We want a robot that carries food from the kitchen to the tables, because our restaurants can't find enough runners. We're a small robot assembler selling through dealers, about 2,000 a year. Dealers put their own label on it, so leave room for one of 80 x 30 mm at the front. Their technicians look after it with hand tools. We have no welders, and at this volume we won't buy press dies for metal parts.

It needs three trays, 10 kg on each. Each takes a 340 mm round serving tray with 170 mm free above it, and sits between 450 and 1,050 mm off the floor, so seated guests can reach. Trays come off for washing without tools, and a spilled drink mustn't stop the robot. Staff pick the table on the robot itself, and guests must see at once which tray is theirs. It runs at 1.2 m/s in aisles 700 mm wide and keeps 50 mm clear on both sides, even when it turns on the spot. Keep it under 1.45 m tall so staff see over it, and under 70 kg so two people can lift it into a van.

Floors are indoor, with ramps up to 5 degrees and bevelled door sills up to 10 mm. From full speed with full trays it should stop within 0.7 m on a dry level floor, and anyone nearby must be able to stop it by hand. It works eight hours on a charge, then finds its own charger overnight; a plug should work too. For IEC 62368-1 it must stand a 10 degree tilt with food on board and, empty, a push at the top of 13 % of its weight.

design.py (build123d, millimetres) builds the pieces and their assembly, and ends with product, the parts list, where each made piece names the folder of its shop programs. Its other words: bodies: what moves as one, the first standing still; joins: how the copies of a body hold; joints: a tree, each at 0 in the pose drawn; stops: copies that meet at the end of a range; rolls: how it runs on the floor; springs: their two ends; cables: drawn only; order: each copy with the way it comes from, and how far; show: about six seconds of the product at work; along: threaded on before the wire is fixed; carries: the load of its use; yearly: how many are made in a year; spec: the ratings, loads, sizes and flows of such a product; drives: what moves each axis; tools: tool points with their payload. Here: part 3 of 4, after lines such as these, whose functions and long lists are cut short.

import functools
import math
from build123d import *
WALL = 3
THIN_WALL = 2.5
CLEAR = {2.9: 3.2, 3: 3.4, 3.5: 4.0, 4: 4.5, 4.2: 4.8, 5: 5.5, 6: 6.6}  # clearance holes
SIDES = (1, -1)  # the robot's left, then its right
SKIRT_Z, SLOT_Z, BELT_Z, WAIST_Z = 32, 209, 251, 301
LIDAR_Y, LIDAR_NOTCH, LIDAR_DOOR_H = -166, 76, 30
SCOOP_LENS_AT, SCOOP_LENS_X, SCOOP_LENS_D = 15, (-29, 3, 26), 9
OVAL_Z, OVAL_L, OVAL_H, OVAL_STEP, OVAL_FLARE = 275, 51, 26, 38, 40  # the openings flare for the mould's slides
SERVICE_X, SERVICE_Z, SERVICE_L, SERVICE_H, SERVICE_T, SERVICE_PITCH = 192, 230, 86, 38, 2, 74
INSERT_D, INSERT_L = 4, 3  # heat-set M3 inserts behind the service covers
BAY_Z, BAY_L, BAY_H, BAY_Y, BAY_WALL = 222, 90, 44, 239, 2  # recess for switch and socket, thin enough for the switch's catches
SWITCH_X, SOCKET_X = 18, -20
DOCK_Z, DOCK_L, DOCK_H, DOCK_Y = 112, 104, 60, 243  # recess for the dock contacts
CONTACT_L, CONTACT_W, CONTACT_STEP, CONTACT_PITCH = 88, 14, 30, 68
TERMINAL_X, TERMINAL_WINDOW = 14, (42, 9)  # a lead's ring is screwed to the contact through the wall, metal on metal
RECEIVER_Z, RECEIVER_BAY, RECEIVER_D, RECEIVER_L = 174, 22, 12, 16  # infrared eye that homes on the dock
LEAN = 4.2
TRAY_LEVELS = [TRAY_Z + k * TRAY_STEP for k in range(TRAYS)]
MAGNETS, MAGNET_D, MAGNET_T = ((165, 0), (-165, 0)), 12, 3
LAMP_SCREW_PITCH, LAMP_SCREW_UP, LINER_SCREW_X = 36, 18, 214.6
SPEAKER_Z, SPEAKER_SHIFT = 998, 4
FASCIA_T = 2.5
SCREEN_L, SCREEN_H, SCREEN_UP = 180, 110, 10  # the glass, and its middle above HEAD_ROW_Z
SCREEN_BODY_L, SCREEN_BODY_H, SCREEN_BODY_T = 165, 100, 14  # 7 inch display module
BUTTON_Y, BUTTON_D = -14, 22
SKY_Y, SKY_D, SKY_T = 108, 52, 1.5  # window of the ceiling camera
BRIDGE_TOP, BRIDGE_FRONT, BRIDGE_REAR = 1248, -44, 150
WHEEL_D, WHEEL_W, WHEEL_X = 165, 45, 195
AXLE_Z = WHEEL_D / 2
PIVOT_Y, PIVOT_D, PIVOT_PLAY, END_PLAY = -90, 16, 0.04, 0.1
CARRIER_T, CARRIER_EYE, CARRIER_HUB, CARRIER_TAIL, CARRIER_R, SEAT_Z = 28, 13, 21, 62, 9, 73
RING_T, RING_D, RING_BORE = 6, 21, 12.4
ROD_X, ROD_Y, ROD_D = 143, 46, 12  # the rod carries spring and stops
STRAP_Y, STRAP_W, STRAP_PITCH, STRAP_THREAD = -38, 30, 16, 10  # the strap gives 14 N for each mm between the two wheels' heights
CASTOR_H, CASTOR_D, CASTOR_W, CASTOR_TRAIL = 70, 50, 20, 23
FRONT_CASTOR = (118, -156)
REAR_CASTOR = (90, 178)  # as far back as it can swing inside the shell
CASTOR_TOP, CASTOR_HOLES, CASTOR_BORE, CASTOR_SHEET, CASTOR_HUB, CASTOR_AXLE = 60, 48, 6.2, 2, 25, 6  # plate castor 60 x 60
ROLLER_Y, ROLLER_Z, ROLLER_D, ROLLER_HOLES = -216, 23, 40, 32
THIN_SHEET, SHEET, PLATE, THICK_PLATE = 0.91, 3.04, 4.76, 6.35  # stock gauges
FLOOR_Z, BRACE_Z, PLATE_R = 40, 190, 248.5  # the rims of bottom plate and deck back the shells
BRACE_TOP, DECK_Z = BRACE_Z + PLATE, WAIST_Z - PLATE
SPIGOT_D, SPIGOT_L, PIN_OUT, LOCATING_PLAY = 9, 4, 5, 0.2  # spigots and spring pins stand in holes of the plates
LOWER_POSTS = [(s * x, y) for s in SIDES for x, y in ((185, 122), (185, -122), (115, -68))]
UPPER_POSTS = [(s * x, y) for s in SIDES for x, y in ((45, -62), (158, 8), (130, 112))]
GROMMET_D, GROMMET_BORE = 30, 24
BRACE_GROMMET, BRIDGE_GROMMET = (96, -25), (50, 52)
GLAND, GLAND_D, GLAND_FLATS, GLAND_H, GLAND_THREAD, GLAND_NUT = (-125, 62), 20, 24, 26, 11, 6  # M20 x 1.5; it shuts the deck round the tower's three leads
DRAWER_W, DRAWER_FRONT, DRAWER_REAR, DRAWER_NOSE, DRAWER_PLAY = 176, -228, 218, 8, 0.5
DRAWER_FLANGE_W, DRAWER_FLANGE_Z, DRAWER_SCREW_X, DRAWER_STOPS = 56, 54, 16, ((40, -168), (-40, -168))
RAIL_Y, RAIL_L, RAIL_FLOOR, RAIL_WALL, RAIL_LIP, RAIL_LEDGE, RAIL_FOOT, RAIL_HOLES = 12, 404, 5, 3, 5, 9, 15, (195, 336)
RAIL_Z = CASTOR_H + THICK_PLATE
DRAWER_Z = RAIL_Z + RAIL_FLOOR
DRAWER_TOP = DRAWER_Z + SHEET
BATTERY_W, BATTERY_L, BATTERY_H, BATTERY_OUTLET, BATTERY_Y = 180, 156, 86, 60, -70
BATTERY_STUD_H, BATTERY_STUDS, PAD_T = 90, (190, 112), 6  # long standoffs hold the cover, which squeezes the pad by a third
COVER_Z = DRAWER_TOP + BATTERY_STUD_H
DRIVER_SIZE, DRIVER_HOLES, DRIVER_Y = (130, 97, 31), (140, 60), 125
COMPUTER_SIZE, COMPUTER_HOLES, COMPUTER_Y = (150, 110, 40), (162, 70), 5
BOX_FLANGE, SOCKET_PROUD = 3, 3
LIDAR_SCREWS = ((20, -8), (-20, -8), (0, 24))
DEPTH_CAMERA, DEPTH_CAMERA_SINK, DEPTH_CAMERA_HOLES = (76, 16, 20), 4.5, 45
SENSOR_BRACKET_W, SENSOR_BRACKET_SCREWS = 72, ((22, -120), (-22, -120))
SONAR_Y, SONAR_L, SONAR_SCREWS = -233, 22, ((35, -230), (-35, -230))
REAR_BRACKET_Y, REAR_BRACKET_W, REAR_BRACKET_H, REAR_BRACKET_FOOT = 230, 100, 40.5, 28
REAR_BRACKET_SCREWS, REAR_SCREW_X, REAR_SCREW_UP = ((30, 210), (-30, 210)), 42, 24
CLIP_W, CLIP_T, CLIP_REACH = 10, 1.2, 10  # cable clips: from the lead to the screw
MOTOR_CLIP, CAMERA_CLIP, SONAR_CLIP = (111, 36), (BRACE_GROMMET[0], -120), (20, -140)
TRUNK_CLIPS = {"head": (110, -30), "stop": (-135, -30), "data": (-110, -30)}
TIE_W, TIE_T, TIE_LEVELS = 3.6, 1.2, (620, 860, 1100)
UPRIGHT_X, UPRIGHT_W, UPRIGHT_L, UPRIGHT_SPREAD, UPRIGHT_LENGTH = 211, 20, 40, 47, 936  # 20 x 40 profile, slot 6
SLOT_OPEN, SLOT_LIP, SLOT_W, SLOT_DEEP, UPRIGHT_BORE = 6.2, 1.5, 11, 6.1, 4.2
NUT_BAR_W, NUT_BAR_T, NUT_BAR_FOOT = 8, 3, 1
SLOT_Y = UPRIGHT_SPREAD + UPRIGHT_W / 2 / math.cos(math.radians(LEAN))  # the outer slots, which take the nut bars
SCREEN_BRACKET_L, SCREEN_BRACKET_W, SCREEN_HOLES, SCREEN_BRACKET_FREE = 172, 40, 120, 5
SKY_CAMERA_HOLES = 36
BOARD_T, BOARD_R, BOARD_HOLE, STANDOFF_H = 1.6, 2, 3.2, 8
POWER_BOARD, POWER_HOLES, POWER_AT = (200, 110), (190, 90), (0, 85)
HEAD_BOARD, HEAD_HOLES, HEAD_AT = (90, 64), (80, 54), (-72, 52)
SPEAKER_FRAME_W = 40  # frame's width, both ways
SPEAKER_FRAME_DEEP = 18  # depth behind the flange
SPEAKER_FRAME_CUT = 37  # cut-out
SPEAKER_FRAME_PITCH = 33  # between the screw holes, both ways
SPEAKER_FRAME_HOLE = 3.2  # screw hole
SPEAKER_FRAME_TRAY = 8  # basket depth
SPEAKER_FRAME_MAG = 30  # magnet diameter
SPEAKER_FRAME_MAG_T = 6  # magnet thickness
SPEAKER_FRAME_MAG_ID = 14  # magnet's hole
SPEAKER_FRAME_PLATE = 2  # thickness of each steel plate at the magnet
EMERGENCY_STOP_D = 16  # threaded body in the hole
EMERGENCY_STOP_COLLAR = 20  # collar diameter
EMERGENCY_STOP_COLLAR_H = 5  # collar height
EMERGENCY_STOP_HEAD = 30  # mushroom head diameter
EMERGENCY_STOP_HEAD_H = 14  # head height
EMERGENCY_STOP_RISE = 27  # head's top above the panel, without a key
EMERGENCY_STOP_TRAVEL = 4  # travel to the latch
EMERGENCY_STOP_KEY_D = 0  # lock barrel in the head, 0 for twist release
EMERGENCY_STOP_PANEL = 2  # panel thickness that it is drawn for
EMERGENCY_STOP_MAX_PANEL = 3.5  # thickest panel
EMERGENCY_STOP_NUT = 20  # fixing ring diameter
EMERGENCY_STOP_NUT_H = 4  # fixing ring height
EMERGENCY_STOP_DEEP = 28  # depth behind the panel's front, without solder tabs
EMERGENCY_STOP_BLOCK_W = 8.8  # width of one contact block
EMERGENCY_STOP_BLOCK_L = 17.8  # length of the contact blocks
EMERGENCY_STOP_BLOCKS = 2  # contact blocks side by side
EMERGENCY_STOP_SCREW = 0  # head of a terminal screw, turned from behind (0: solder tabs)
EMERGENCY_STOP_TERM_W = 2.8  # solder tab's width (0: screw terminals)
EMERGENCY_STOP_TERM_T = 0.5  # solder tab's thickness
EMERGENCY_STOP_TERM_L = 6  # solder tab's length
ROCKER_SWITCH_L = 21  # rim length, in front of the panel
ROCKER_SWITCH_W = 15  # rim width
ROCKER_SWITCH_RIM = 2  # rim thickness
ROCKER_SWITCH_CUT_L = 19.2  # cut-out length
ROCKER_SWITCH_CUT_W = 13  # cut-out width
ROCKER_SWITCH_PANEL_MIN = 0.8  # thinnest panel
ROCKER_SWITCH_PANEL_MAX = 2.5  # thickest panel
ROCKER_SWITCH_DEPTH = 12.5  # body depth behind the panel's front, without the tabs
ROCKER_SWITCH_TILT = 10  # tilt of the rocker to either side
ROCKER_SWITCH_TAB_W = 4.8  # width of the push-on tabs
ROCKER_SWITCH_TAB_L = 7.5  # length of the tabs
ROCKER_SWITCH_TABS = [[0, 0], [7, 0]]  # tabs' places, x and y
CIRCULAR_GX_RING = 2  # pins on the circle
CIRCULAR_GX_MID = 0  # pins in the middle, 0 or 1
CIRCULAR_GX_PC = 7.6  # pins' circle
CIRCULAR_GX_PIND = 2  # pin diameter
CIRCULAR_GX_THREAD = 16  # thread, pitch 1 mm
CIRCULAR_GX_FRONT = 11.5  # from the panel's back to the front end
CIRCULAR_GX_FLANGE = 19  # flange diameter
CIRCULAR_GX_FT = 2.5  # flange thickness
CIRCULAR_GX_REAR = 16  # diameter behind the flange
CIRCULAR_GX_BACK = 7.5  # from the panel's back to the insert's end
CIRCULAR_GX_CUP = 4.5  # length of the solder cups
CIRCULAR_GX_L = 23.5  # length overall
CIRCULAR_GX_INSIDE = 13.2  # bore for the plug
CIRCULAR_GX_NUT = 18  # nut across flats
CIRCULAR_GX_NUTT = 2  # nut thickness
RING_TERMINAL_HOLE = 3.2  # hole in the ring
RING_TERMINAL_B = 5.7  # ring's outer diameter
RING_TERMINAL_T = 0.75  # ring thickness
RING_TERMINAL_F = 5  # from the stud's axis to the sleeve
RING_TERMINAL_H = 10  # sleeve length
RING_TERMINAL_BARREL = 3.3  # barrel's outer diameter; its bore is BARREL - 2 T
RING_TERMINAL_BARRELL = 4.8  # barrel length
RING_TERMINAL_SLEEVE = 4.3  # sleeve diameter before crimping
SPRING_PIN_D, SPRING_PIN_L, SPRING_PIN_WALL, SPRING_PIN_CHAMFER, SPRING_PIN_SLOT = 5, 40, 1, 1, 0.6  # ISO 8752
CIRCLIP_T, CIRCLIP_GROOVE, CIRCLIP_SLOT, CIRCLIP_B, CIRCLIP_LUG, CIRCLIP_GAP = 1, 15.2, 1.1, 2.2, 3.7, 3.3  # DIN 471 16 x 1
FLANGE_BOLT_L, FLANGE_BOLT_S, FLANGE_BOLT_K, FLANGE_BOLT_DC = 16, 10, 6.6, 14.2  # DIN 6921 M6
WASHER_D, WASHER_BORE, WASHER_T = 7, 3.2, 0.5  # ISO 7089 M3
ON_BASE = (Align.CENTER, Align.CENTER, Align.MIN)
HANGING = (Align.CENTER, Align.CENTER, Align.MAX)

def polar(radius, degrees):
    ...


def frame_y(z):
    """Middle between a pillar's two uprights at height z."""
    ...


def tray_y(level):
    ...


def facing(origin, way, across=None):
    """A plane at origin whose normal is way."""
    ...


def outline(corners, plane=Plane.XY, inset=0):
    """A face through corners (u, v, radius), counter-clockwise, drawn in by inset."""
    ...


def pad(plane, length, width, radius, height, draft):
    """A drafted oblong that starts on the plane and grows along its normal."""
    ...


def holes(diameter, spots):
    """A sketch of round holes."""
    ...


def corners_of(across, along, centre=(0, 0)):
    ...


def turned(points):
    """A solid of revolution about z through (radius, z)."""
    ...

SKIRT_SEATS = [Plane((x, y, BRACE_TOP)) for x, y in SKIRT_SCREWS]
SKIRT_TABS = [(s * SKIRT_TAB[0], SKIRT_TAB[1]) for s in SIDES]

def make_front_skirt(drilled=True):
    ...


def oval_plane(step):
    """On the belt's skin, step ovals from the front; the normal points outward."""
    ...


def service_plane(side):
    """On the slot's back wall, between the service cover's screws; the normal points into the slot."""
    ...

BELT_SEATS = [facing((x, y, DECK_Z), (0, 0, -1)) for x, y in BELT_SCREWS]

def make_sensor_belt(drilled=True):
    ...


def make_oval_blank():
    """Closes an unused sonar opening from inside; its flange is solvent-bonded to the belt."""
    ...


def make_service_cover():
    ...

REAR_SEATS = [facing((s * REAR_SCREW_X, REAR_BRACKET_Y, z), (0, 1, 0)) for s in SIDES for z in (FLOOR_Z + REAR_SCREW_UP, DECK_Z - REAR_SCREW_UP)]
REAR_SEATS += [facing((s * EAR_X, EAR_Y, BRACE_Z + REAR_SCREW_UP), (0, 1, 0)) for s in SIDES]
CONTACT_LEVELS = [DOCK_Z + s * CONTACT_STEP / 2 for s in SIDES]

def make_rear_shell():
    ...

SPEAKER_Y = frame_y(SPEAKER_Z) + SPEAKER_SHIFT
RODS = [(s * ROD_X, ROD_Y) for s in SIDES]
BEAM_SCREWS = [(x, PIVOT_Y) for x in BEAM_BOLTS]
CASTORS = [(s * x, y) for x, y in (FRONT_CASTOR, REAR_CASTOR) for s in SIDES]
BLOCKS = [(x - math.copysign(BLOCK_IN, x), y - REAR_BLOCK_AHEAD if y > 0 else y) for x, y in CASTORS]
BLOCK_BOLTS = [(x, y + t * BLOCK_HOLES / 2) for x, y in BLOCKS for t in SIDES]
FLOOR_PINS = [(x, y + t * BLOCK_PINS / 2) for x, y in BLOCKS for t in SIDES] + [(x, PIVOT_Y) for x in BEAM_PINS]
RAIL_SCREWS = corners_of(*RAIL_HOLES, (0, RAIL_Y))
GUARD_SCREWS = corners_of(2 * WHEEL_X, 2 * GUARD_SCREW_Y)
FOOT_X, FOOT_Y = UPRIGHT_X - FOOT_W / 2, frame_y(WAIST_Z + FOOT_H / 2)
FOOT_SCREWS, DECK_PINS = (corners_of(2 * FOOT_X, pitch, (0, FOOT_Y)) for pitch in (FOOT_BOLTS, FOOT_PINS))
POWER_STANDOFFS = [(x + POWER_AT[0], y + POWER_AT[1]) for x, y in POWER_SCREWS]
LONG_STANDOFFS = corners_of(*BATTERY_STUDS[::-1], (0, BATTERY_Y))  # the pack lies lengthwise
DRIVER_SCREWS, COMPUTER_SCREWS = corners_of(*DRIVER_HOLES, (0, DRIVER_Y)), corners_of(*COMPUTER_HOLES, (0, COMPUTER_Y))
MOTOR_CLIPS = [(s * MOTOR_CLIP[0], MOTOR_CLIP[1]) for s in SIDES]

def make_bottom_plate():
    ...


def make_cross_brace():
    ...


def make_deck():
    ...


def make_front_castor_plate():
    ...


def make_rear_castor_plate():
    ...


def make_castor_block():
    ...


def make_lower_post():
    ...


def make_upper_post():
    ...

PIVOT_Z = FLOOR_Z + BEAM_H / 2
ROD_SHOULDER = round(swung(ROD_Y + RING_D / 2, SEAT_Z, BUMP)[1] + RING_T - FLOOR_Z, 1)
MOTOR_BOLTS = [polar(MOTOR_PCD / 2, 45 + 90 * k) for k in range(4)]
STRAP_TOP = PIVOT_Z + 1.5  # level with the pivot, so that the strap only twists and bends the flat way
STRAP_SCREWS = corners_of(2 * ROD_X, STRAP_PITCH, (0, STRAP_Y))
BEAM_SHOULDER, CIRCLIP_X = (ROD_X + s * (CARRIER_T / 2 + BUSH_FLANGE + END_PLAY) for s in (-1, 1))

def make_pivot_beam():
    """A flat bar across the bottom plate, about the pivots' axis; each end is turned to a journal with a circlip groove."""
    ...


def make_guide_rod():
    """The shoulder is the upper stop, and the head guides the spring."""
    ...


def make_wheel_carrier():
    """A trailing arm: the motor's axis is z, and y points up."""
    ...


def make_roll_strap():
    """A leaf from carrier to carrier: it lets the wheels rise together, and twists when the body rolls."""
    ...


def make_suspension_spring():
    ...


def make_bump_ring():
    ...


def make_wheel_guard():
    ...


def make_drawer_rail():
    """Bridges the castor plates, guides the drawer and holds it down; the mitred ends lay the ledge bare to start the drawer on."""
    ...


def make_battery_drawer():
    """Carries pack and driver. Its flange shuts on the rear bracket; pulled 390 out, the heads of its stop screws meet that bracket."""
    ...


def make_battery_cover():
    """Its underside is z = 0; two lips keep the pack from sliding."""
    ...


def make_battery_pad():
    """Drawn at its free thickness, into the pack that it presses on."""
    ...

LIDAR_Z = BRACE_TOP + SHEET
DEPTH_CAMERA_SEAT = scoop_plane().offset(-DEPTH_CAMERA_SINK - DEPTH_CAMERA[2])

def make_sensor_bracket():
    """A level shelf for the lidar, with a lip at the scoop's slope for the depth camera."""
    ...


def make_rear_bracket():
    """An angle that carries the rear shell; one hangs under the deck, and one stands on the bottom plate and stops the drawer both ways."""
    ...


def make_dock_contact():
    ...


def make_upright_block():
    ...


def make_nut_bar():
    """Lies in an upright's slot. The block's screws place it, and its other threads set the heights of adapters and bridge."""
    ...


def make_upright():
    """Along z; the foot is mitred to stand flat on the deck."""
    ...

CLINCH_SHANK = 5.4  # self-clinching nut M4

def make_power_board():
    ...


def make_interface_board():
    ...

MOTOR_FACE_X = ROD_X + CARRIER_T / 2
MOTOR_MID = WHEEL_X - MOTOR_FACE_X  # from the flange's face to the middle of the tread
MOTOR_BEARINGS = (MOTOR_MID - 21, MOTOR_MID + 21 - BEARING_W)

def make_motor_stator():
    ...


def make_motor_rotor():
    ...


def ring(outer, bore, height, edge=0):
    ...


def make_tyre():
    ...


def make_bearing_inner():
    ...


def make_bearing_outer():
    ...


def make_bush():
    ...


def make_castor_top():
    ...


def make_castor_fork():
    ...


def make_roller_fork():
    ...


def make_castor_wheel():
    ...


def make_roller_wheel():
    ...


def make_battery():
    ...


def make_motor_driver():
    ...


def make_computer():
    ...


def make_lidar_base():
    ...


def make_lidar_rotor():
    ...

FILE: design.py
def make_depth_camera():
    length, width, height = DEPTH_CAMERA
    with BuildPart() as camera:
        with BuildSketch():
            RectangleRounded(length, width, 7)
        extrude(amount=height)
        with BuildSketch(Plane.XY.offset(height)):
            add(holes(SCOOP_LENS_D, [(x, 0) for x in SCOOP_LENS_X]))
        extrude(amount=1)
        extrude(holes(3, [(s * DEPTH_CAMERA_HOLES / 2, 0) for s in SIDES]), 7, mode=Mode.SUBTRACT)
    return camera.part


def make_sonar():
    """Hangs under the deck; its oval nose with two transducers fills the belt's front opening."""
    nose = oval_plane(0)
    with BuildPart() as sonar:
        with Locations((0, SONAR_Y, DECK_Z)):
            Box(OVAL_L + 7, SONAR_L, DECK_Z - OVAL_Z + OVAL_H / 2 + 2, align=HANGING)
        add(pad(nose.offset(-10), OVAL_L - 0.6, OVAL_H - 1, OVAL_H / 2 - 1, 10, 0))
        with BuildSketch(nose):
            add(holes(16, [(s * 12, 0) for s in SIDES]))
        extrude(amount=-0.8, mode=Mode.SUBTRACT)
        with BuildSketch(Plane.XY.offset(DECK_Z)):
            SlotCenterPoint((0, SONAR_SCREWS[0][1]), SONAR_SCREWS[0], 10)
            add(holes(CLEAR[3], SONAR_SCREWS), mode=Mode.SUBTRACT)
        extrude(amount=-BOX_FLANGE)
    return sonar.part


def make_dock_receiver():
    """A threaded barrel with two eyes in its bezel, for the dock's left and right beam."""
    with BuildPart() as receiver:
        add(turned([(RECEIVER_D / 2, -RECEIVER_L), (RECEIVER_D / 2, 0), (RECEIVER_D / 2 + 2.5, 0), (RECEIVER_D / 2 + 2, 3)]))
        with BuildSketch(Plane.XY.offset(3)):
            add(holes(5, [(s * 3.5, 0) for s in SIDES]))
        extrude(amount=-1, mode=Mode.SUBTRACT)
    return receiver.part


def make_touchscreen():
    with BuildPart() as panel:
        with BuildSketch():
            RectangleRounded(SCREEN_L, SCREEN_H, 4)
        extrude(amount=FASCIA_T)
        with BuildSketch():
            RectangleRounded(SCREEN_BODY_L, SCREEN_BODY_H, 3)
        extrude(amount=-SCREEN_BODY_T)
        with BuildSketch(Plane.XY.offset(-SCREEN_BODY_T)):
            add(holes(4, [(s * SCREEN_HOLES / 2, 0) for s in SIDES]))
        extrude(amount=7, mode=Mode.SUBTRACT)
    return panel.part


def make_ceiling_camera():
    with BuildPart() as camera:
        with BuildSketch():
            RectangleRounded(SKY_CAMERA_HOLES + 10, 28, 3)
            add(holes(CLEAR[3], [(s * SKY_CAMERA_HOLES / 2, 0) for s in SIDES]), mode=Mode.SUBTRACT)
        extrude(amount=BOX_FLANGE)
        Box(26, 26, 18, align=ON_BASE)
        add(turned([(7, 18), (7, 30), (11, 32), (11, 38)]))
    return camera.part


def make_camera_window():
    with BuildPart() as glass:
        Cylinder(SKY_D / 2, SKY_T, align=ON_BASE)
    return glass.part


def make_speaker_frame_frame():
    a, b = SPEAKER_FRAME_CUT / 2 - 1.5, min(SPEAKER_FRAME_MAG / 2 + 3, SPEAKER_FRAME_CUT / 2 - 2)
    with BuildPart() as frame:
        with BuildSketch(Plane.XZ):  # 0.8 mm sheet, pressed to a bowl
            with BuildLine():
                Polyline((0, -SPEAKER_FRAME_TRAY), (b, -SPEAKER_FRAME_TRAY), (a + 0.9, 0), (a + 0.9, 0.8), (a, 0.8), (b - 0.9, -SPEAKER_FRAME_TRAY + 0.8), (0, -SPEAKER_FRAME_TRAY + 0.8), close=True)
            make_face()
        revolve(axis=Axis.Z)
        with PolarLocations((a + b) / 2, 4):
            with Locations((0, 0, -SPEAKER_FRAME_TRAY * 0.48)):
                Box(12, SPEAKER_FRAME_CUT * 0.42, SPEAKER_FRAME_TRAY * 0.5, mode=Mode.SUBTRACT)  # windows behind the cone
        with BuildSketch():
            with BuildSketch(mode=Mode.PRIVATE) as rounds:
                Circle(SPEAKER_FRAME_W / 2)
                with GridLocations(SPEAKER_FRAME_PITCH, SPEAKER_FRAME_PITCH, 2, 2):
                    Circle(SPEAKER_FRAME_HOLE)
            make_hull(rounds.sketch.edges())
            Circle(a, mode=Mode.SUBTRACT)
            with GridLocations(SPEAKER_FRAME_PITCH, SPEAKER_FRAME_PITCH, 2, 2):
                Circle(SPEAKER_FRAME_HOLE / 2, mode=Mode.SUBTRACT)
        extrude(amount=0.8)
        with Locations((0, 0, -SPEAKER_FRAME_TRAY), (0, 0, -SPEAKER_FRAME_TRAY - SPEAKER_FRAME_PLATE - SPEAKER_FRAME_MAG_T)):
            Cylinder(SPEAKER_FRAME_MAG / 2 - 1, SPEAKER_FRAME_PLATE, align=(Align.CENTER, Align.CENTER, Align.MAX))
        with Locations((0, 0, -SPEAKER_FRAME_TRAY)):
            Cylinder(SPEAKER_FRAME_MAG_ID / 2 - 2, SPEAKER_FRAME_DEEP - SPEAKER_FRAME_TRAY, align=(Align.CENTER, Align.CENTER, Align.MAX))  # the pole
    return frame.part


def make_speaker_frame_magnet():
    with BuildPart() as magnet:
        with Locations((0, 0, -SPEAKER_FRAME_TRAY - SPEAKER_FRAME_PLATE)):
            Cylinder(SPEAKER_FRAME_MAG / 2, SPEAKER_FRAME_MAG_T, align=(Align.CENTER, Align.CENTER, Align.MAX))
            Cylinder(SPEAKER_FRAME_MAG_ID / 2, SPEAKER_FRAME_MAG_T, align=(Align.CENTER, Align.CENTER, Align.MAX), mode=Mode.SUBTRACT)
        chamfer(magnet.edges().filter_by(GeomType.CIRCLE), 0.5)
    return magnet.part


def make_speaker_frame_cone():
    a, c, low, roll = SPEAKER_FRAME_CUT / 2 - 1.5, SPEAKER_FRAME_MAG_ID / 2 - 1.4, -SPEAKER_FRAME_TRAY + 2.5, 0.08 * SPEAKER_FRAME_W
    with BuildPart() as cone:
        with BuildSketch(Plane.XZ):  # edge, half-round roll, cone and dust cap: one curve drawn twice, 0.4 mm apart
            with BuildLine():
                for z in (0.8, 1.2):
                    Line((a + 1.5, z), (a - 0.5, z))
                    ThreePointArc((a - 0.5, z), (a - 0.5 - roll / 2, z + 0.35 * roll), (a - 0.5 - roll, z))
                    Line((a - 0.5 - roll, z), (c, low + z))
                    ThreePointArc((c, low + z), (c / 2, low + z + 0.26 * c), (0, low + z + 0.35 * c))
                Line((a + 1.5, 0.8), (a + 1.5, 1.2))
                Line((0, low + 0.35 * c + 0.8), (0, low + 0.35 * c + 1.2))
            make_face()
        revolve(axis=Axis.Z)
        with BuildSketch(Plane.XY.offset(0.8)):  # the card ring that holds the edge down
            Circle(SPEAKER_FRAME_W / 2 - 0.5)
            Circle(a + 0.5, mode=Mode.SUBTRACT)
            with GridLocations(SPEAKER_FRAME_PITCH, SPEAKER_FRAME_PITCH, 2, 2):
                Circle(SPEAKER_FRAME_HOLE, mode=Mode.SUBTRACT)
        extrude(amount=1.2)
    return cone.part


def make_speaker_frame_terminals():
    inner = SPEAKER_FRAME_MAG / 2 - 0.9
    long = min(SPEAKER_FRAME_CUT / 2 - 0.8, SPEAKER_FRAME_MAG / 2 + 8) - inner  # so that the tags pass the cut-out
    with BuildPart() as terminals:
        with Locations((0, -inner, -SPEAKER_FRAME_TRAY)):
            Box(10, 2.8, 1, align=(Align.CENTER, Align.MAX, Align.MAX))  # fibre board under the bowl's floor
        with Locations((-3, -inner, -SPEAKER_FRAME_TRAY - 1), (3, -inner, -SPEAKER_FRAME_TRAY - 1)):
            Box(2.4, long, 0.5, align=(Align.CENTER, Align.MAX, Align.MAX))
    return terminals.part


def make_emergency_stop_body():
    with BuildPart() as body:
        Cylinder(EMERGENCY_STOP_COLLAR / 2, EMERGENCY_STOP_COLLAR_H, align=(Align.CENTER, Align.CENTER, Align.MIN))
        fillet(body.edges().group_by(Axis.Z)[-1], 1.2)
        Cylinder(EMERGENCY_STOP_D / 2, EMERGENCY_STOP_MAX_PANEL + EMERGENCY_STOP_NUT_H + 2, rotation=(180, 0, 0), align=(Align.CENTER, Align.CENTER, Align.MIN))
        with Locations((0, 0, EMERGENCY_STOP_COLLAR_H)):
            Cylinder(0.41 * EMERGENCY_STOP_D + 0.15, 2 * EMERGENCY_STOP_TRAVEL + 2, mode=Mode.SUBTRACT)  # the head's stem slides here
    return body.part


def make_emergency_stop_head():
    with BuildPart() as head:
        with Locations((0, 0, EMERGENCY_STOP_RISE - EMERGENCY_STOP_HEAD_H / 2)):
            Cylinder(EMERGENCY_STOP_HEAD / 2, EMERGENCY_STOP_HEAD_H)
        fillet(head.edges().group_by(Axis.Z)[-1], 0.5 * EMERGENCY_STOP_HEAD_H)
        fillet(head.edges().group_by(Axis.Z)[0], 1.5)
        with Locations((0, 0, EMERGENCY_STOP_COLLAR_H - 0.8)):
            Cylinder(0.41 * EMERGENCY_STOP_D, EMERGENCY_STOP_RISE - EMERGENCY_STOP_COLLAR_H - 2, align=(Align.CENTER, Align.CENTER, Align.MIN))
        if EMERGENCY_STOP_KEY_D:
            with Locations((0, 0, EMERGENCY_STOP_RISE - 1)):
                Cylinder(EMERGENCY_STOP_KEY_D / 2, 5, align=(Align.CENTER, Align.CENTER, Align.MIN))
            with Locations((0, 0, EMERGENCY_STOP_RISE + 4)):
                Box(2, 0.55 * EMERGENCY_STOP_KEY_D, 6, mode=Mode.SUBTRACT)  # keyway
        else:
            with BuildSketch(Plane.XY.offset(EMERGENCY_STOP_RISE)):  # arrows that show the way to turn
                for a in (0, 120, 240):
                    SlotArc(CenterArc((0, 0), 0.19 * EMERGENCY_STOP_HEAD, a, 60), 0.035 * EMERGENCY_STOP_HEAD)
                    with Locations(Location((0.19 * EMERGENCY_STOP_HEAD * math.cos(math.radians(a)), 0.19 * EMERGENCY_STOP_HEAD * math.sin(math.radians(a)), 0), (0, 0, a + 30))):
                        RegularPolygon(0.07 * EMERGENCY_STOP_HEAD, 3)
            extrude(amount=-0.7, mode=Mode.SUBTRACT)
    return head.part


def make_emergency_stop_nut():
    with BuildPart() as nut:
        with Locations((0, 0, -EMERGENCY_STOP_PANEL - EMERGENCY_STOP_NUT_H / 2)):
            Cylinder(EMERGENCY_STOP_NUT / 2, EMERGENCY_STOP_NUT_H)
            with PolarLocations(EMERGENCY_STOP_NUT / 2, 12):
                Cylinder(0.05 * EMERGENCY_STOP_NUT, EMERGENCY_STOP_NUT_H, mode=Mode.SUBTRACT)
            Cylinder(EMERGENCY_STOP_D / 2, EMERGENCY_STOP_NUT_H, mode=Mode.SUBTRACT)
    return nut.part


def make_emergency_stop_contacts():
    top = -EMERGENCY_STOP_MAX_PANEL - EMERGENCY_STOP_NUT_H - 2
    with BuildPart() as contacts:
        with Locations((0, 0, top - 3)):
            Box(EMERGENCY_STOP_COLLAR, EMERGENCY_STOP_COLLAR, 6)  # coupling on the body's end
        fillet(contacts.edges().filter_by(Axis.Z), 2)
        with Locations((0, 0, (top - 6 - EMERGENCY_STOP_DEEP) / 2)):
            with GridLocations(EMERGENCY_STOP_BLOCK_W, 0, EMERGENCY_STOP_BLOCKS, 1):
                Box(EMERGENCY_STOP_BLOCK_W - 0.3, EMERGENCY_STOP_BLOCK_L, EMERGENCY_STOP_DEEP + top - 6)
        if EMERGENCY_STOP_SCREW:
            with GridLocations(EMERGENCY_STOP_BLOCK_W, EMERGENCY_STOP_BLOCK_L, EMERGENCY_STOP_BLOCKS, 2):
                with Locations((0, 0, 8 - EMERGENCY_STOP_DEEP)):
                    Box(4.5, 12, 4.5, mode=Mode.SUBTRACT)  # the wire goes in at the block's end
            with GridLocations(EMERGENCY_STOP_BLOCK_W, EMERGENCY_STOP_BLOCK_L - 10, EMERGENCY_STOP_BLOCKS, 2):
                with Locations((0, 0, -EMERGENCY_STOP_DEEP)):
                    Cylinder(EMERGENCY_STOP_SCREW / 2 + 0.5, 6, mode=Mode.SUBTRACT)
                with Locations((0, 0, 2.2 - EMERGENCY_STOP_DEEP)):
                    Cylinder(EMERGENCY_STOP_SCREW / 2, 2.4)  # terminal screw, sunk
                with Locations((0, 0, 1 - EMERGENCY_STOP_DEEP)):
                    Box(EMERGENCY_STOP_SCREW, 1, 1.6, mode=Mode.SUBTRACT)
        else:
            with Locations((0, 0, -EMERGENCY_STOP_DEEP - EMERGENCY_STOP_TERM_L / 2)):
                with GridLocations(EMERGENCY_STOP_BLOCK_W, EMERGENCY_STOP_BLOCK_L - 1.6 * EMERGENCY_STOP_TERM_W, EMERGENCY_STOP_BLOCKS, 2):
                    Box(EMERGENCY_STOP_TERM_W, EMERGENCY_STOP_TERM_T, EMERGENCY_STOP_TERM_L)
    return contacts.part


def make_start_button():
    with BuildPart() as button:
        add(turned([(BUTTON_D / 2, -20), (BUTTON_D / 2, 0), (BUTTON_D / 2 + 2, 0), (BUTTON_D / 2 + 0.8, 1.8)]))
        add(turned([(8.5, 1.2), (9, 2)]), mode=Mode.SUBTRACT)
    return button.part


def make_rocker_switch_housing():
    with BuildPart() as housing:
        with Locations((0, 0, ROCKER_SWITCH_RIM / 2)):
            Box(ROCKER_SWITCH_L, ROCKER_SWITCH_W, ROCKER_SWITCH_RIM)
        fillet(housing.edges().filter_by(Axis.Z), 1)
        chamfer(housing.faces().sort_by(Axis.Z)[-1].edges(), 0.5)
        with Locations((0, 0, -ROCKER_SWITCH_DEPTH / 2)):
            Box(ROCKER_SWITCH_CUT_L - 0.3, ROCKER_SWITCH_CUT_W - 0.3, ROCKER_SWITCH_DEPTH)
        with BuildSketch(Plane.XZ):  # snap wedges at both ends; their slopes take every panel thickness
            end = ROCKER_SWITCH_CUT_L / 2 - 0.2
            Polygon((end, -ROCKER_SWITCH_PANEL_MIN), (end + 0.75, -ROCKER_SWITCH_PANEL_MAX - 0.4), (end, -ROCKER_SWITCH_DEPTH * 0.65), align=None)
            mirror(about=Plane.YZ)
        extrude(amount=ROCKER_SWITCH_CUT_W * 0.22, both=True)
        with Locations((0, 0, -2.5 - ROCKER_SWITCH_L / 10)):  # well for the rocker
            Box(ROCKER_SWITCH_CUT_L - 2.3, ROCKER_SWITCH_CUT_W - 1.7, ROCKER_SWITCH_L, align=(Align.CENTER, Align.CENTER, Align.MIN), mode=Mode.SUBTRACT)
        with Locations(Location((0, 0, ROCKER_SWITCH_RIM / 2), (90, 0, 0))):
            Cylinder(0.65, ROCKER_SWITCH_CUT_W - 0.8, mode=Mode.SUBTRACT)  # the rocker's pivots snap in here
        with Locations(*[(x, y, -ROCKER_SWITCH_DEPTH - ROCKER_SWITCH_TAB_L / 2) for x, y in ROCKER_SWITCH_TABS]):
            Box(0.8, ROCKER_SWITCH_TAB_W, ROCKER_SWITCH_TAB_L)
        with Locations(*[Location((x, y, -ROCKER_SWITCH_DEPTH - ROCKER_SWITCH_TAB_L * 0.6), (0, 90, 0)) for x, y in ROCKER_SWITCH_TABS]):
            Cylinder(ROCKER_SWITCH_TAB_W / 7, 2, mode=Mode.SUBTRACT)
    return housing.part


def make_rocker_switch_rocker():
    r, slope = ROCKER_SWITCH_CUT_L / 2 - 1.3, math.tan(math.radians(ROCKER_SWITCH_TILT))
    top = ROCKER_SWITCH_RIM / 2 + 0.3  # height of the V's bottom above the pivot
    with BuildPart() as level:
        with BuildSketch(Plane.XZ):
            Circle(r)
            Polygon((0, top), (r, top + r * slope), (r, -2), (-r, -2), (-r, top + r * slope), align=None, mode=Mode.INTERSECT)
        extrude(amount=ROCKER_SWITCH_CUT_W / 2 - 1, both=True)
        with Locations(Location((0, 0, 0), (90, 0, 0))):
            Cylinder(0.6, ROCKER_SWITCH_CUT_W - 0.9)
        with BuildSketch(Plane(Location((0.55 * r, 0, top + 0.55 * r * slope), (0, -ROCKER_SWITCH_TILT, 0)))):
            Rectangle(r * 0.4, 0.6)  # I: on
        extrude(amount=-0.2, mode=Mode.SUBTRACT)
        with BuildSketch(Plane(Location((-0.55 * r, 0, top + 0.55 * r * slope), (0, ROCKER_SWITCH_TILT, 0)))):
            Circle(r * 0.2)  # O: off
            Circle(r * 0.2 - 0.5, mode=Mode.SUBTRACT)
        extrude(amount=-0.2, mode=Mode.SUBTRACT)
    with BuildPart() as rocker:
        with Locations(Location((0, 0, ROCKER_SWITCH_RIM / 2), (0, -ROCKER_SWITCH_TILT, 0))):
            add(level.part)
    return rocker.part


def make_circular_gx_shell():
    with BuildPart() as shell:
        with BuildSketch(Plane.XY.offset(-CIRCULAR_GX_BACK)):
            Circle(CIRCULAR_GX_REAR / 2)
        extrude(amount=CIRCULAR_GX_BACK)
        with BuildSketch(Plane.XY.offset(-CIRCULAR_GX_FT)):
            Circle(CIRCULAR_GX_FLANGE / 2)
        extrude(amount=CIRCULAR_GX_FT)
        with BuildSketch():
            Circle(CIRCULAR_GX_THREAD / 2)
        extrude(amount=CIRCULAR_GX_FRONT)
        chamfer(shell.faces().sort_by(Axis.Z)[-1].edges(), 0.4)
        Cylinder(CIRCULAR_GX_INSIDE / 2, 3 * CIRCULAR_GX_L, mode=Mode.SUBTRACT)
        with Locations((0, CIRCULAR_GX_INSIDE / 2, 0)):  # the slot for the plug's key
            Box(2.2, 1.2, CIRCULAR_GX_FRONT + 1, align=(Align.CENTER, Align.CENTER, Align.MIN), mode=Mode.SUBTRACT)
    return shell.part


def make_circular_gx_insert():
    with BuildPart() as insert:
        with Locations((0, 0, -CIRCULAR_GX_BACK)):
            Cylinder(CIRCULAR_GX_INSIDE / 2 - 0.03, CIRCULAR_GX_BACK + 1, align=(Align.CENTER, Align.CENTER, Align.MIN))
        with PolarLocations(CIRCULAR_GX_PC / 2, CIRCULAR_GX_RING, start_angle=90 + 180 / CIRCULAR_GX_RING):
            Cylinder(CIRCULAR_GX_PIND / 2 + 0.03, 3 * CIRCULAR_GX_L, mode=Mode.SUBTRACT)
        if CIRCULAR_GX_MID:
            Cylinder(CIRCULAR_GX_PIND / 2 + 0.03, 3 * CIRCULAR_GX_L, mode=Mode.SUBTRACT)
    return insert.part


def make_circular_gx_pins():
    with BuildPart() as pins:
        with BuildSketch(Plane.XY.offset(-CIRCULAR_GX_BACK - CIRCULAR_GX_CUP)) as ends:
            with PolarLocations(CIRCULAR_GX_PC / 2, CIRCULAR_GX_RING, start_angle=90 + 180 / CIRCULAR_GX_RING):
                Circle(CIRCULAR_GX_PIND / 2)
            if CIRCULAR_GX_MID:
                Circle(CIRCULAR_GX_PIND / 2)
        extrude(amount=CIRCULAR_GX_L - 2)
        chamfer(pins.faces().group_by(Axis.Z)[-1].edges(), 0.2 * CIRCULAR_GX_PIND)
        with BuildSketch(Plane.XY.offset(-CIRCULAR_GX_BACK - CIRCULAR_GX_CUP)):  # hollow ends for the solder
            with PolarLocations(CIRCULAR_GX_PC / 2, CIRCULAR_GX_RING, start_angle=90 + 180 / CIRCULAR_GX_RING):
                Circle(0.32 * CIRCULAR_GX_PIND)
            if CIRCULAR_GX_MID:
                Circle(0.32 * CIRCULAR_GX_PIND)
        extrude(amount=CIRCULAR_GX_CUP - 0.5, mode=Mode.SUBTRACT)
    return pins.part


def make_circular_gx_nut():
    with BuildPart() as nut:
        with BuildSketch(Plane.XY.offset(2)):
            RegularPolygon(CIRCULAR_GX_NUT / 2, 6, major_radius=False)
            Circle(CIRCULAR_GX_THREAD / 2 + 0.04, mode=Mode.SUBTRACT)
        extrude(amount=CIRCULAR_GX_NUTT)
    return nut.part


def make_ring_terminal_terminal():
    with BuildPart() as terminal:
        with BuildSketch():
            Circle(RING_TERMINAL_B / 2)
            with Locations((RING_TERMINAL_F / 2 - 0.1, 0)):
                Rectangle(RING_TERMINAL_F - 0.2, 0.85 * RING_TERMINAL_BARREL)  # the neck, which runs into the barrel
            Circle(RING_TERMINAL_HOLE / 2, mode=Mode.SUBTRACT)
        extrude(amount=RING_TERMINAL_T)
        with BuildSketch(Plane.YZ.offset(RING_TERMINAL_F - 0.8)):
            with Locations((0, RING_TERMINAL_BARREL / 2)):
                Circle(RING_TERMINAL_BARREL / 2)
                Circle(RING_TERMINAL_BARREL / 2 - RING_TERMINAL_T, mode=Mode.SUBTRACT)
        extrude(amount=RING_TERMINAL_BARRELL)
    return terminal.part


def make_ring_terminal_sleeve():
    with BuildPart() as sleeve:
        with BuildSketch(Plane.YZ.offset(RING_TERMINAL_F)):
            with Locations((0, RING_TERMINAL_BARREL / 2)):
                Circle(RING_TERMINAL_SLEEVE / 2)
                Circle(RING_TERMINAL_BARREL / 2 + 0.03, mode=Mode.SUBTRACT)
        extrude(amount=RING_TERMINAL_H)
        fillet(sleeve.edges().filter_by(GeomType.CIRCLE).group_by(Axis.X)[-1].sort_by(SortBy.RADIUS)[-1], 0.2)
    return sleeve.part


def cable_clip(lead):
    """A closed P-clip on z = 0: the lead runs along y, and the screw stands at +x."""
    with BuildPart() as clip:
        with BuildSketch(Plane.XZ):
            Rectangle(CLIP_REACH + CLIP_W / 2, 2 * CLIP_T, align=(Align.MIN, Align.MIN))
            with Locations((0, lead / 2 + CLIP_T)):
                Circle(lead / 2 + CLIP_T)
                Circle(lead / 2, mode=Mode.SUBTRACT)
        extrude(amount=CLIP_W / 2, both=True)
        with Locations((CLIP_REACH, 0)):
            Hole(CLEAR[4] / 2)
    return clip.part


def make_cable_tie():
    """Drawn tight round an upright and the leads on its front and rear."""
    x, y = UPRIGHT_W / 2, UPRIGHT_L / 2
    half = [(5, -y - 4.3, 2), (x, -y, 1), (x, y, 1), (8.5, y + 3.7, 1)]
    loop = half + [(-u, v, radius) for u, v, radius in half[::-1]]
    with BuildPart() as tie:
        with BuildSketch():
            add(outline(loop, inset=-TIE_T))
            with Locations((0, y + 6.5)):
                Rectangle(6.4, 4.6)
            add(outline(loop), mode=Mode.SUBTRACT)
        extrude(amount=TIE_W)
    return tie.part


def grommet(panel):
    with BuildPart() as rubber:
        lip, neck = GROMMET_D / 2 + 2, GROMMET_D / 2
        add(turned([(neck, -2), (lip, 0), (neck, 0), (neck, panel), (lip, panel), (lip, panel + 2)]))
        Hole(GROMMET_BORE / 2)
    return rubber.part


GLAND_WAYS = {name: polar(3.2, angle) for name, angle in (("head", -40), ("data", 80), ("stop", 200))}


def make_cable_gland():
    """Body, seal and dome nut as one, tightened on three 4 mm leads"""
    with BuildPart() as gland:
        add(turned([(GLAND_D / 2, -GLAND_THREAD), (GLAND_D / 2, GLAND_H - 3), (GLAND_D / 2 - 3, GLAND_H)]))
        with BuildSketch(Plane.XY, Plane.XY.offset(GLAND_H / 2)):
            RegularPolygon(GLAND_FLATS / 2, 6, major_radius=False)
        extrude(amount=GLAND_NUT)
        with Locations(list(GLAND_WAYS.values())):
            Hole(2)
    return gland.part


# ================================================================ fasteners
HEADS = {"ISO4762": {4: (7, 4, 3), 5: (8.5, 5, 4), 6: (10, 6, 5)}, "ISO7380": {3: (5.7, 1.65, 2), 4: (7.6, 2.2, 2.5), 5: (9.5, 2.75, 3), 6: (10.5, 3.3, 4)}}  # diameter, height, key


def screw(standard, size, length):
    head, height, key = HEADS[standard][size]
    crown = [(head / 2, height - 0.5), (head / 2 - 0.5, height)] if standard == "ISO4762" else [(head / 2, 0.15 * height), (0.42 * head, 0.6 * height), (0.25 * head, height)]
    with BuildPart() as bolt:
        add(turned([(size / 2 - 0.4, -length), (size / 2, 0.4 - length), (size / 2, 0), (head / 2, 0), *crown]))
        with BuildSketch(Plane.XY.offset(height)):
            RegularPolygon(key / 2, 6, major_radius=False)
        extrude(amount=-0.55 * height, mode=Mode.SUBTRACT)
    return bolt.part


def tapping_screw(size, length):
    head, height = 1.9 * size, 0.83 * size
    with BuildPart() as bolt:
        add(turned([(0.1 * size, -length), (size / 2, 0.8 * size - length), (size / 2, 0), (head / 2, 0), (head / 2, 0.58 * height), (0.33 * head, height)]))
        with Locations((0, 0, height)):
            Box(size, 0.2 * size, height, mode=Mode.SUBTRACT)
            Box(0.2 * size, size, height, mode=Mode.SUBTRACT)
    return bolt.part


def hex_nut(size, flats, height):
    with BuildPart() as nut:
        with BuildSketch():
            RegularPolygon(flats / 2, 6, major_radius=False)
            Circle(size / 2, mode=Mode.SUBTRACT)
        extrude(amount=height)
    return nut.part


def make_flange_bolt():
    with BuildPart() as bolt:
        add(turned([(2.3, -FLANGE_BOLT_L), (3, 1 - FLANGE_BOLT_L), (3, 0), (FLANGE_BOLT_DC / 2, 0), (FLANGE_BOLT_DC / 2, 1.1), (FLANGE_BOLT_S / 2 - 0.2, 2)]))
        with BuildSketch():
            RegularPolygon(FLANGE_BOLT_S / 2, 6, major_radius=False)
        extrude(amount=FLANGE_BOLT_K)
    return bolt.part


def make_spring_pin_pin():
    with BuildPart() as pin:
        with Locations((0, 0, -SPRING_PIN_L / 2)):
            Cylinder(SPRING_PIN_D / 2, SPRING_PIN_L)
            chamfer(pin.edges().filter_by(GeomType.CIRCLE), SPRING_PIN_CHAMFER, 0.5 * SPRING_PIN_WALL)
            Cylinder(SPRING_PIN_D / 2 - SPRING_PIN_WALL, SPRING_PIN_L, mode=Mode.SUBTRACT)
        with Locations((0, -SPRING_PIN_D / 2, -SPRING_PIN_L / 2)):
            Box(SPRING_PIN_SLOT, SPRING_PIN_D, SPRING_PIN_L, mode=Mode.SUBTRACT)
    return pin.part


def make_circlip():
    inner = CIRCLIP_GROOVE / 2
    lugs = [(s * CIRCLIP_GAP, -inner - 1.4) for s in SIDES]
    with BuildPart() as clip:
        with BuildSketch():
            with Locations((0, 0.2 * CIRCLIP_B)):
                Circle(inner + 0.8 * CIRCLIP_B)  # off centre: the ring thins toward its lugs
            Rectangle(3 * CIRCLIP_GAP, 2 * inner, align=(Align.CENTER, Align.MAX))
            Circle(inner + CIRCLIP_LUG, mode=Mode.INTERSECT)
            Circle(inner, mode=Mode.SUBTRACT)
            Rectangle(CIRCLIP_GAP, 2 * inner, align=(Align.CENTER, Align.MAX), mode=Mode.SUBTRACT)
            add(holes(1.7, lugs), mode=Mode.SUBTRACT)
        extrude(amount=CIRCLIP_T)
    return clip.part


def make_magnet():
    with BuildPart() as magnet:
        Cylinder(MAGNET_D / 2, MAGNET_T, align=ON_BASE)
    return magnet.part


STUD_L, STANDOFF_BORE = 6, 6


def standoff(size, flats, height):
    with BuildPart() as spacer:
        with BuildSketch():
            RegularPolygon(flats / 2, 6, major_radius=False, rotation=30)
        extrude(amount=height)
        Cylinder(size / 2, STUD_L, align=HANGING)
        with Locations((0, 0, height)):
            Hole(size / 2, STANDOFF_BORE)
    return spacer.part


def make_threaded_insert():
    with BuildPart() as insert:
        Cylinder(INSERT_D / 2, INSERT_L, align=HANGING)
        Hole(1.5)
    return insert.part


def make_clinch_nut():
    with BuildPart() as nut:
        add(turned([(CLINCH_SHANK / 2, -0.9), (CLINCH_SHANK / 2, 0), (3.95, 0), (3.95, 2)]))
        Hole(2)
    return nut.part


# ================================================================ places
UP, DOWN, AHEAD, BEHIND = (0, 0, 1), (0, 0, -1), (0, -1, 0), (0, 1, 0)
ALONG_PILLAR = (0, *polar(1, 90 - LEAN))


def at(origin, way=UP, across=None):
    return facing(origin, way, across).location


def on_level(spots, z, way=UP):
    return [at((x, y, z), way) for x, y in spots]


def on_pillars(spots, x, across=None):
    """Places at (y, z) on the left pillar and then on the right one, looking inward."""
    return [at((s * x, y, z), (-s, 0, 0), across or (0, -s, 0)) for s in SIDES for y, z in spots]


def behind_liners(spots):
    """Places of screws that go into the bosses on the liners' backs."""
    return [place * Rot(180, 0, 0) for place in on_pillars(spots, LINER_SCREW_X)]


def on_face(plane, spots, lift=0, turned_over=False):
    return [plane.location * Pos(u, v, lift) * Rot(180 * turned_over, 0, 0) for u, v in spots]


def in_pockets(seats):
    return [seat.offset(THIN_WALL).location for seat in seats]


def lifted(places, height):
    return [place * Pos(0, 0, height) for place in places]


def clips(spots, z, way=UP):
    return [at((x, y, z), way, (math.copysign(1, x), 0, 0)) for x, y in spots]


def on_upright(side, row, z):
    return at((side * (UPRIGHT_X + UPRIGHT_W / 2), frame_y(z) + row * UPRIGHT_SPREAD, z), ALONG_PILLAR)


def in_slot(side, row):
    return at((side * (UPRIGHT_X + SLOT_LIP + NUT_BAR_T / 2), frame_y(WAIST_Z) + row * SLOT_Y, WAIST_Z), ALONG_PILLAR)


def placed(piece, places):
    return [place * piece for place in places]


MOTORS = [facing((s * MOTOR_FACE_X, 0, AXLE_Z), (s, 0, 0), (0, s, 0)) for s in SIDES]
CONTACT_SCREWS = [at((s * CONTACT_PITCH / 2, DOCK_Y - WALL, z), AHEAD) for z in CONTACT_LEVELS for s in SIDES]
TERMINALS = [at((TERMINAL_X, DOCK_Y, z), AHEAD, (-1, 0, 0)) for z in CONTACT_LEVELS]
SWITCH, SOCKET = at((SWITCH_X, BAY_Y, BAY_Z), BEHIND), at((SOCKET_X, BAY_Y - BAY_WALL, BAY_Z), BEHIND)
BRACE_CLIPS = clips(MOTOR_CLIPS, BRACE_Z, DOWN)
LEAD_CLIPS = clips([CAMERA_CLIP], BRACE_Z, DOWN) + clips([SONAR_CLIP], DECK_Z, DOWN) + clips(TRUNK_CLIPS.values(), WAIST_Z)
SERVICE_INSERTS = [place for s in SIDES for place in on_face(service_plane(s), [(t * SERVICE_PITCH / 2, 0) for t in SIDES])]
TRAY_PLANES = [Plane((0, tray_y(z), z)) for z in TRAY_LEVELS]
SPEAKERS = [place * Rot(0, 0, 180) for place in on_pillars([(SPEAKER_Y, SPEAKER_Z)], LINER_SCREW_X)]
POWER_Z, HEAD_BOARD_Z = BRACE_TOP + STANDOFF_H, BRIDGE_TOP + STANDOFF_H

if __name__ == "__main__":
    m3x5, m3x6 = screw("ISO7380", 3, 5), screw("ISO7380", 3, 6)
    m3x8, m4x6, m4x8, m5x8 = screw("ISO7380", 3, 8), screw("ISO7380", 4, 6), screw("ISO7380", 4, 8), screw("ISO7380", 5, 8)
    m6x8, m6x16 = screw("ISO7380", 6, 8), make_flange_bolt()
    liner_tapper = tapping_screw(2.9, 9.5)
    assembly = Compound(children=[
        Pos(0, 0, FLOOR_Z - PLATE) * make_bottom_plate(),  # Bottom plate-1
        *placed(make_castor_block(), on_level(BLOCKS, FLOOR_Z)),  # Castor block

        *placed(screw("ISO4762", 5, 40), on_level(BLOCK_BOLTS, FLOOR_Z - PLATE, DOWN)),  # Block bolt
        Pos(0, FRONT_CASTOR[1], CASTOR_H) * make_front_castor_plate(),  # Front castor plate-1
        Pos(0, REAR_CASTOR[1], CASTOR_H) * make_rear_castor_plate(),  # Rear castor plate-1
        *placed(make_castor_top(), on_level(CASTORS, CASTOR_H)),  # Castor top
        *placed(make_castor_fork(), on_level(CASTORS, CASTOR_H)),  # Castor fork
        *placed(make_castor_wheel(), on_level([(x, y + CASTOR_TRAIL) for x, y in CASTORS], CASTOR_D / 2)),  # Castor wheel
        *placed(m6x8, on_level([spot for castor in CASTORS for spot in corners_of(CASTOR_HOLES, CASTOR_HOLES, castor)], CASTOR_H - CASTOR_SHEET, DOWN)),  # Castor screw
        Pos(0, ROLLER_Y, CASTOR_H) * make_roller_fork(),  # Roller fork-1
        Pos(0, ROLLER_Y, ROLLER_Z) * make_roller_wheel(),  # Threshold roller-1
        *placed(m6x8, on_level(corners_of(CASTOR_HOLES, ROLLER_HOLES, (0, ROLLER_Y)), CASTOR_H - CASTOR_SHEET, DOWN)),  # Roller screw
        *placed(make_spring_pin_pin(), on_level(FLOOR_PINS, FLOOR_Z - PIN_OUT, DOWN) + on_level(DECK_PINS, WAIST_Z - PIN_OUT, DOWN)),  # Locating pin
        Pos(0, PIVOT_Y, PIVOT_Z) * make_pivot_beam(),  # Pivot beam-1
        *placed(m6x16, on_level(BEAM_SCREWS, FLOOR_Z - PLATE, DOWN)),  # Beam screw
        *placed(make_wheel_carrier(), [at((s * ROD_X, 0, AXLE_Z), (1, 0, 0)) for s in SIDES]),  # Wheel carrier
        *placed(make_bush(), [at((s * (ROD_X + t * CARRIER_T / 2), PIVOT_Y, PIVOT_Z), (s * t, 0, 0)) for s in SIDES for t in SIDES]),  # Guide bush
        *placed(make_circlip(), [at((s * CIRCLIP_X, PIVOT_Y, PIVOT_Z), (s, 0, 0), (0, -s, 0)) for s in SIDES]),  # Pivot circlip
        Pos(0, STRAP_Y, STRAP_TOP - SHEET) * make_roll_strap(),  # Roll strap-1
        *placed(screw("ISO4762", 5, 12), on_level(STRAP_SCREWS, STRAP_TOP - SHEET, DOWN)),  # Strap screw
        *placed(make_motor_stator(), [motor.location for motor in MOTORS]),  # Hub motor stator
        *placed(make_motor_rotor(), [motor.location for motor in MOTORS]),  # Hub motor rotor
        *placed(make_bearing_inner(), [motor.offset(z).location for motor in MOTORS for z in MOTOR_BEARINGS]),  # Hub bearing inner ring
        *placed(make_bearing_outer(), [motor.offset(z).location for motor in MOTORS for z in MOTOR_BEARINGS]),  # Hub bearing outer ring
        *placed(make_tyre(), [motor.offset(MOTOR_MID - WHEEL_W / 2).location for motor in MOTORS]),  # Tyre
        *placed(screw("ISO4762", 6, 35), [place for motor in MOTORS for place in on_face(motor, MOTOR_BOLTS, -CARRIER_T, True)]),  # Motor screw
        *placed(make_guide_rod(), on_level(RODS, FLOOR_Z)),  # Guide rod
        *placed(make_bump_ring(), on_level(RODS, FLOOR_Z) + on_level(RODS, FLOOR_Z + ROD_SHOULDER - RING_T)),  # Bump ring
        *placed(make_suspension_spring(), on_level(RODS, SEAT_Z)),  # Suspension spring
        *placed(m6x16, on_level(RODS, FLOOR_Z - PLATE, DOWN) + on_level(RODS, BRACE_TOP)),  # Rod screw
        *placed(make_wheel_guard(), [at((s * WHEEL_X, 0, FLOOR_Z), UP, (s, 0, 0)) for s in SIDES]),  # Wheel guard
        *placed(m4x8, on_level(GUARD_SCREWS, FLOOR_Z + THIN_WALL)),  # Guard screw
        *placed(make_drawer_rail(), [at((s * DRAWER_W / 2, RAIL_Y, RAIL_Z), UP, (s, 0, 0)) for s in SIDES]),  # Drawer rail
        *placed(screw("ISO7380", 5, 10), on_level(RAIL_SCREWS, DRAWER_Z)),  # Rail screw
        Pos() * make_battery_drawer(),  # Battery drawer-1
        *placed(screw("ISO4762", 4, 6), on_level(DRAWER_STOPS, DRAWER_Z, DOWN)),  # Drawer stop screw
        *placed(screw("ISO4762", 5, 10), [at((s * DRAWER_SCREW_X, REAR_BRACKET_Y + SHEET, FLOOR_Z + REAR_SCREW_UP), BEHIND) for s in SIDES]),  # Drawer screw
        at((0, BATTERY_Y, DRAWER_TOP), UP, BEHIND) * make_battery(),  # Battery-1
        *placed(standoff(4, 7, BATTERY_STUD_H), [at((x, y, DRAWER_TOP), UP, BEHIND) for x, y in LONG_STANDOFFS]),  # Long standoff
        at((0, BATTERY_Y, COVER_Z - PAD_T), UP, BEHIND) * make_battery_pad(),  # Battery pad-1
        at((0, BATTERY_Y, COVER_Z), UP, BEHIND) * make_battery_cover(),  # Battery cover-1
        *placed(m4x8, on_level(LONG_STANDOFFS, COVER_Z + SHEET)),  # Battery cover screw
        Pos(0, DRIVER_Y, DRAWER_TOP) * make_motor_driver(),  # Motor driver-1
        *placed(m4x8, on_level(DRIVER_SCREWS, DRAWER_TOP + BOX_FLANGE)),  # Driver screw
        *placed(make_lower_post(), on_level(LOWER_POSTS, FLOOR_Z)),  # Lower post
        *placed(m6x16, on_level(LOWER_POSTS, FLOOR_Z - PLATE, DOWN) + on_level(LOWER_POSTS, BRACE_TOP)),  # Lower post screw
        Pos(0, 0, BRACE_Z) * make_cross_brace(),  # Cross brace-1
        *placed(make_upper_post(), on_level(UPPER_POSTS, BRACE_TOP)),  # Upper post
        *placed(m6x16, on_level(UPPER_POSTS, BRACE_Z, DOWN) + on_level(UPPER_POSTS, WAIST_Z)),  # Upper post screw
        Pos(*BRACE_GROMMET, BRACE_Z) * grommet(PLATE),  # Plate grommet-1
        Pos(*GLAND, WAIST_Z) * make_cable_gland(),  # Cable gland-1
        at((*GLAND, DECK_Z), DOWN) * hex_nut(GLAND_D, GLAND_FLATS + 2, GLAND_NUT),  # Gland nut-1
        *placed(standoff(3, 5.5, STANDOFF_H), on_level(POWER_STANDOFFS, BRACE_TOP) + on_level(corners_of(*HEAD_HOLES, HEAD_AT), BRIDGE_TOP)),  # Board standoff
        Pos(*POWER_AT, POWER_Z) * make_power_board(),  # Power board-1
        Pos(*HEAD_AT, HEAD_BOARD_Z) * make_interface_board(),  # Interface board-1
        *placed(m3x6, on_level(POWER_STANDOFFS, POWER_Z + BOARD_T) + on_level(corners_of(*HEAD_HOLES, HEAD_AT), HEAD_BOARD_Z + BOARD_T)),  # Board screw
        Pos() * make_sensor_bracket(),  # Sensor bracket-1
        *placed(m4x8, on_level(SENSOR_BRACKET_SCREWS, LIDAR_Z)),  # Bracket screw
        Pos(0, LIDAR_Y, LIDAR_Z) * make_lidar_base(),  # Lidar base-1
        Pos(0, LIDAR_Y, LIDAR_Z) * make_lidar_rotor(),  # Lidar rotor-1
        *placed(m3x8, on_level([(x, y + LIDAR_Y) for x, y in LIDAR_SCREWS], BRACE_TOP, DOWN)),  # Lidar screw
        DEPTH_CAMERA_SEAT.location * make_depth_camera(),  # Depth camera-1
        *placed(m3x8, on_face(DEPTH_CAMERA_SEAT, [(s * DEPTH_CAMERA_HOLES / 2, 0) for s in SIDES], -SHEET, True)),  # Depth camera screw
        Pos() * make_front_skirt(),  # Front skirt-1
        *placed(m4x8, in_pockets(SKIRT_SEATS) + on_level(SKIRT_TABS, SKIRT_Z, DOWN)),  # Skirt screw
        Pos(0, 0, DECK_Z) * make_deck(),  # Deck-1
        Pos() * make_sonar(),  # Sonar-1
        *placed(m3x8, on_level(SONAR_SCREWS, DECK_Z - BOX_FLANGE, DOWN)),  # Sonar screw
        Pos() * make_sensor_belt(),  # Sensor belt-1
        *placed(m4x8, in_pockets(BELT_SEATS)),  # Belt screw
        *placed(make_oval_blank(), [oval_plane(step).location for step in (-2, -1, 1, 2)]),  # Oval blank
        *placed(make_threaded_insert(), SERVICE_INSERTS),  # Service insert
        *placed(make_service_cover(), [service_plane(s).location for s in SIDES]),  # Service cover
        *placed(m3x5, lifted(SERVICE_INSERTS, SERVICE_T)),  # Service screw
        *placed(make_rear_bracket(), [at((0, 0, FLOOR_Z)), at((0, 0, DECK_Z), DOWN, (-1, 0, 0))]),  # Rear bracket
        *placed(screw("ISO7380", 4, 10), on_level(REAR_BRACKET_SCREWS, FLOOR_Z - PLATE, DOWN) + on_level(REAR_BRACKET_SCREWS, WAIST_Z)),  # Rear bracket screw
        Pos() * make_rear_shell(),  # Rear shell-1
        *placed(m4x8, in_pockets(REAR_SEATS)),  # Rear shell screw
        *placed(make_dock_contact(), [at((0, DOCK_Y, z), BEHIND) for z in CONTACT_LEVELS]),  # Dock contact
        *placed(ring(WASHER_D, WASHER_BORE, WASHER_T), CONTACT_SCREWS + TERMINALS),  # Contact washer
        *placed(m3x8, lifted(CONTACT_SCREWS, WASHER_T)),  # Contact screw
        *placed(make_ring_terminal_terminal(), lifted(TERMINALS, WASHER_T)),  # Ring terminal
        *placed(make_ring_terminal_sleeve(), lifted(TERMINALS, WASHER_T)),  # Terminal sleeve
        *placed(m3x6, lifted(TERMINALS, WASHER_T + RING_TERMINAL_T)),  # Terminal screw
        at((0, DOCK_Y, RECEIVER_Z), BEHIND) * make_dock_receiver(),  # Dock receiver-1
        at((0, DOCK_Y - WALL, RECEIVER_Z), AHEAD) * hex_nut(RECEIVER_D, 15, 3),  # Receiver nut-1
        SWITCH * make_rocker_switch_housing(),  # Main switch-1
        SWITCH * make_rocker_switch_rocker(),  # Main switch rocker-1
        SOCKET * make_circular_gx_shell(),  # Charge socket-1
        SOCKET * make_circular_gx_insert(),  # Socket insert-1
        SOCKET * make_circular_gx_pins(),  # Socket pins-1
        SOCKET * make_circular_gx_nut(),  # Socket nut-1
        at((0, COMPUTER_Y, DECK_Z), DOWN) * make_computer(),  # Navigation computer-1
        *placed(m4x8, on_level(COMPUTER_SCREWS, DECK_Z - BOX_FLANGE, DOWN)),  # Computer screw
        *placed(cable_clip(5), BRACE_CLIPS),  # Motor lead clip
        *placed(cable_clip(4), LEAD_CLIPS),  # Lead clip
        *placed(m4x8, [clip * Pos(CLIP_REACH, 0, 2 * CLIP_T) for clip in BRACE_CLIPS + LEAD_CLIPS]),  # Clip screw
        *placed(make_upright_block(), on_level([(s * FOOT_X, FOOT_Y) for s in SIDES], WAIST_Z)),  # Upright block
        *placed(m6x16, on_level(FOOT_SCREWS, DECK_Z, DOWN)),  # Upright block screw
        *placed(make_upright(), [on_upright(s, t, WAIST_Z) for s in SIDES for t in SIDES]),  # Upright
        *placed(make_cable_tie(), [on_upright(s, -1, z) for s in SIDES for z in TIE_LEVELS]),  # Cable tie
        *placed(make_nut_bar(), [in_slot(s, t) for s in SIDES for t in SIDES]),  # Nut bar
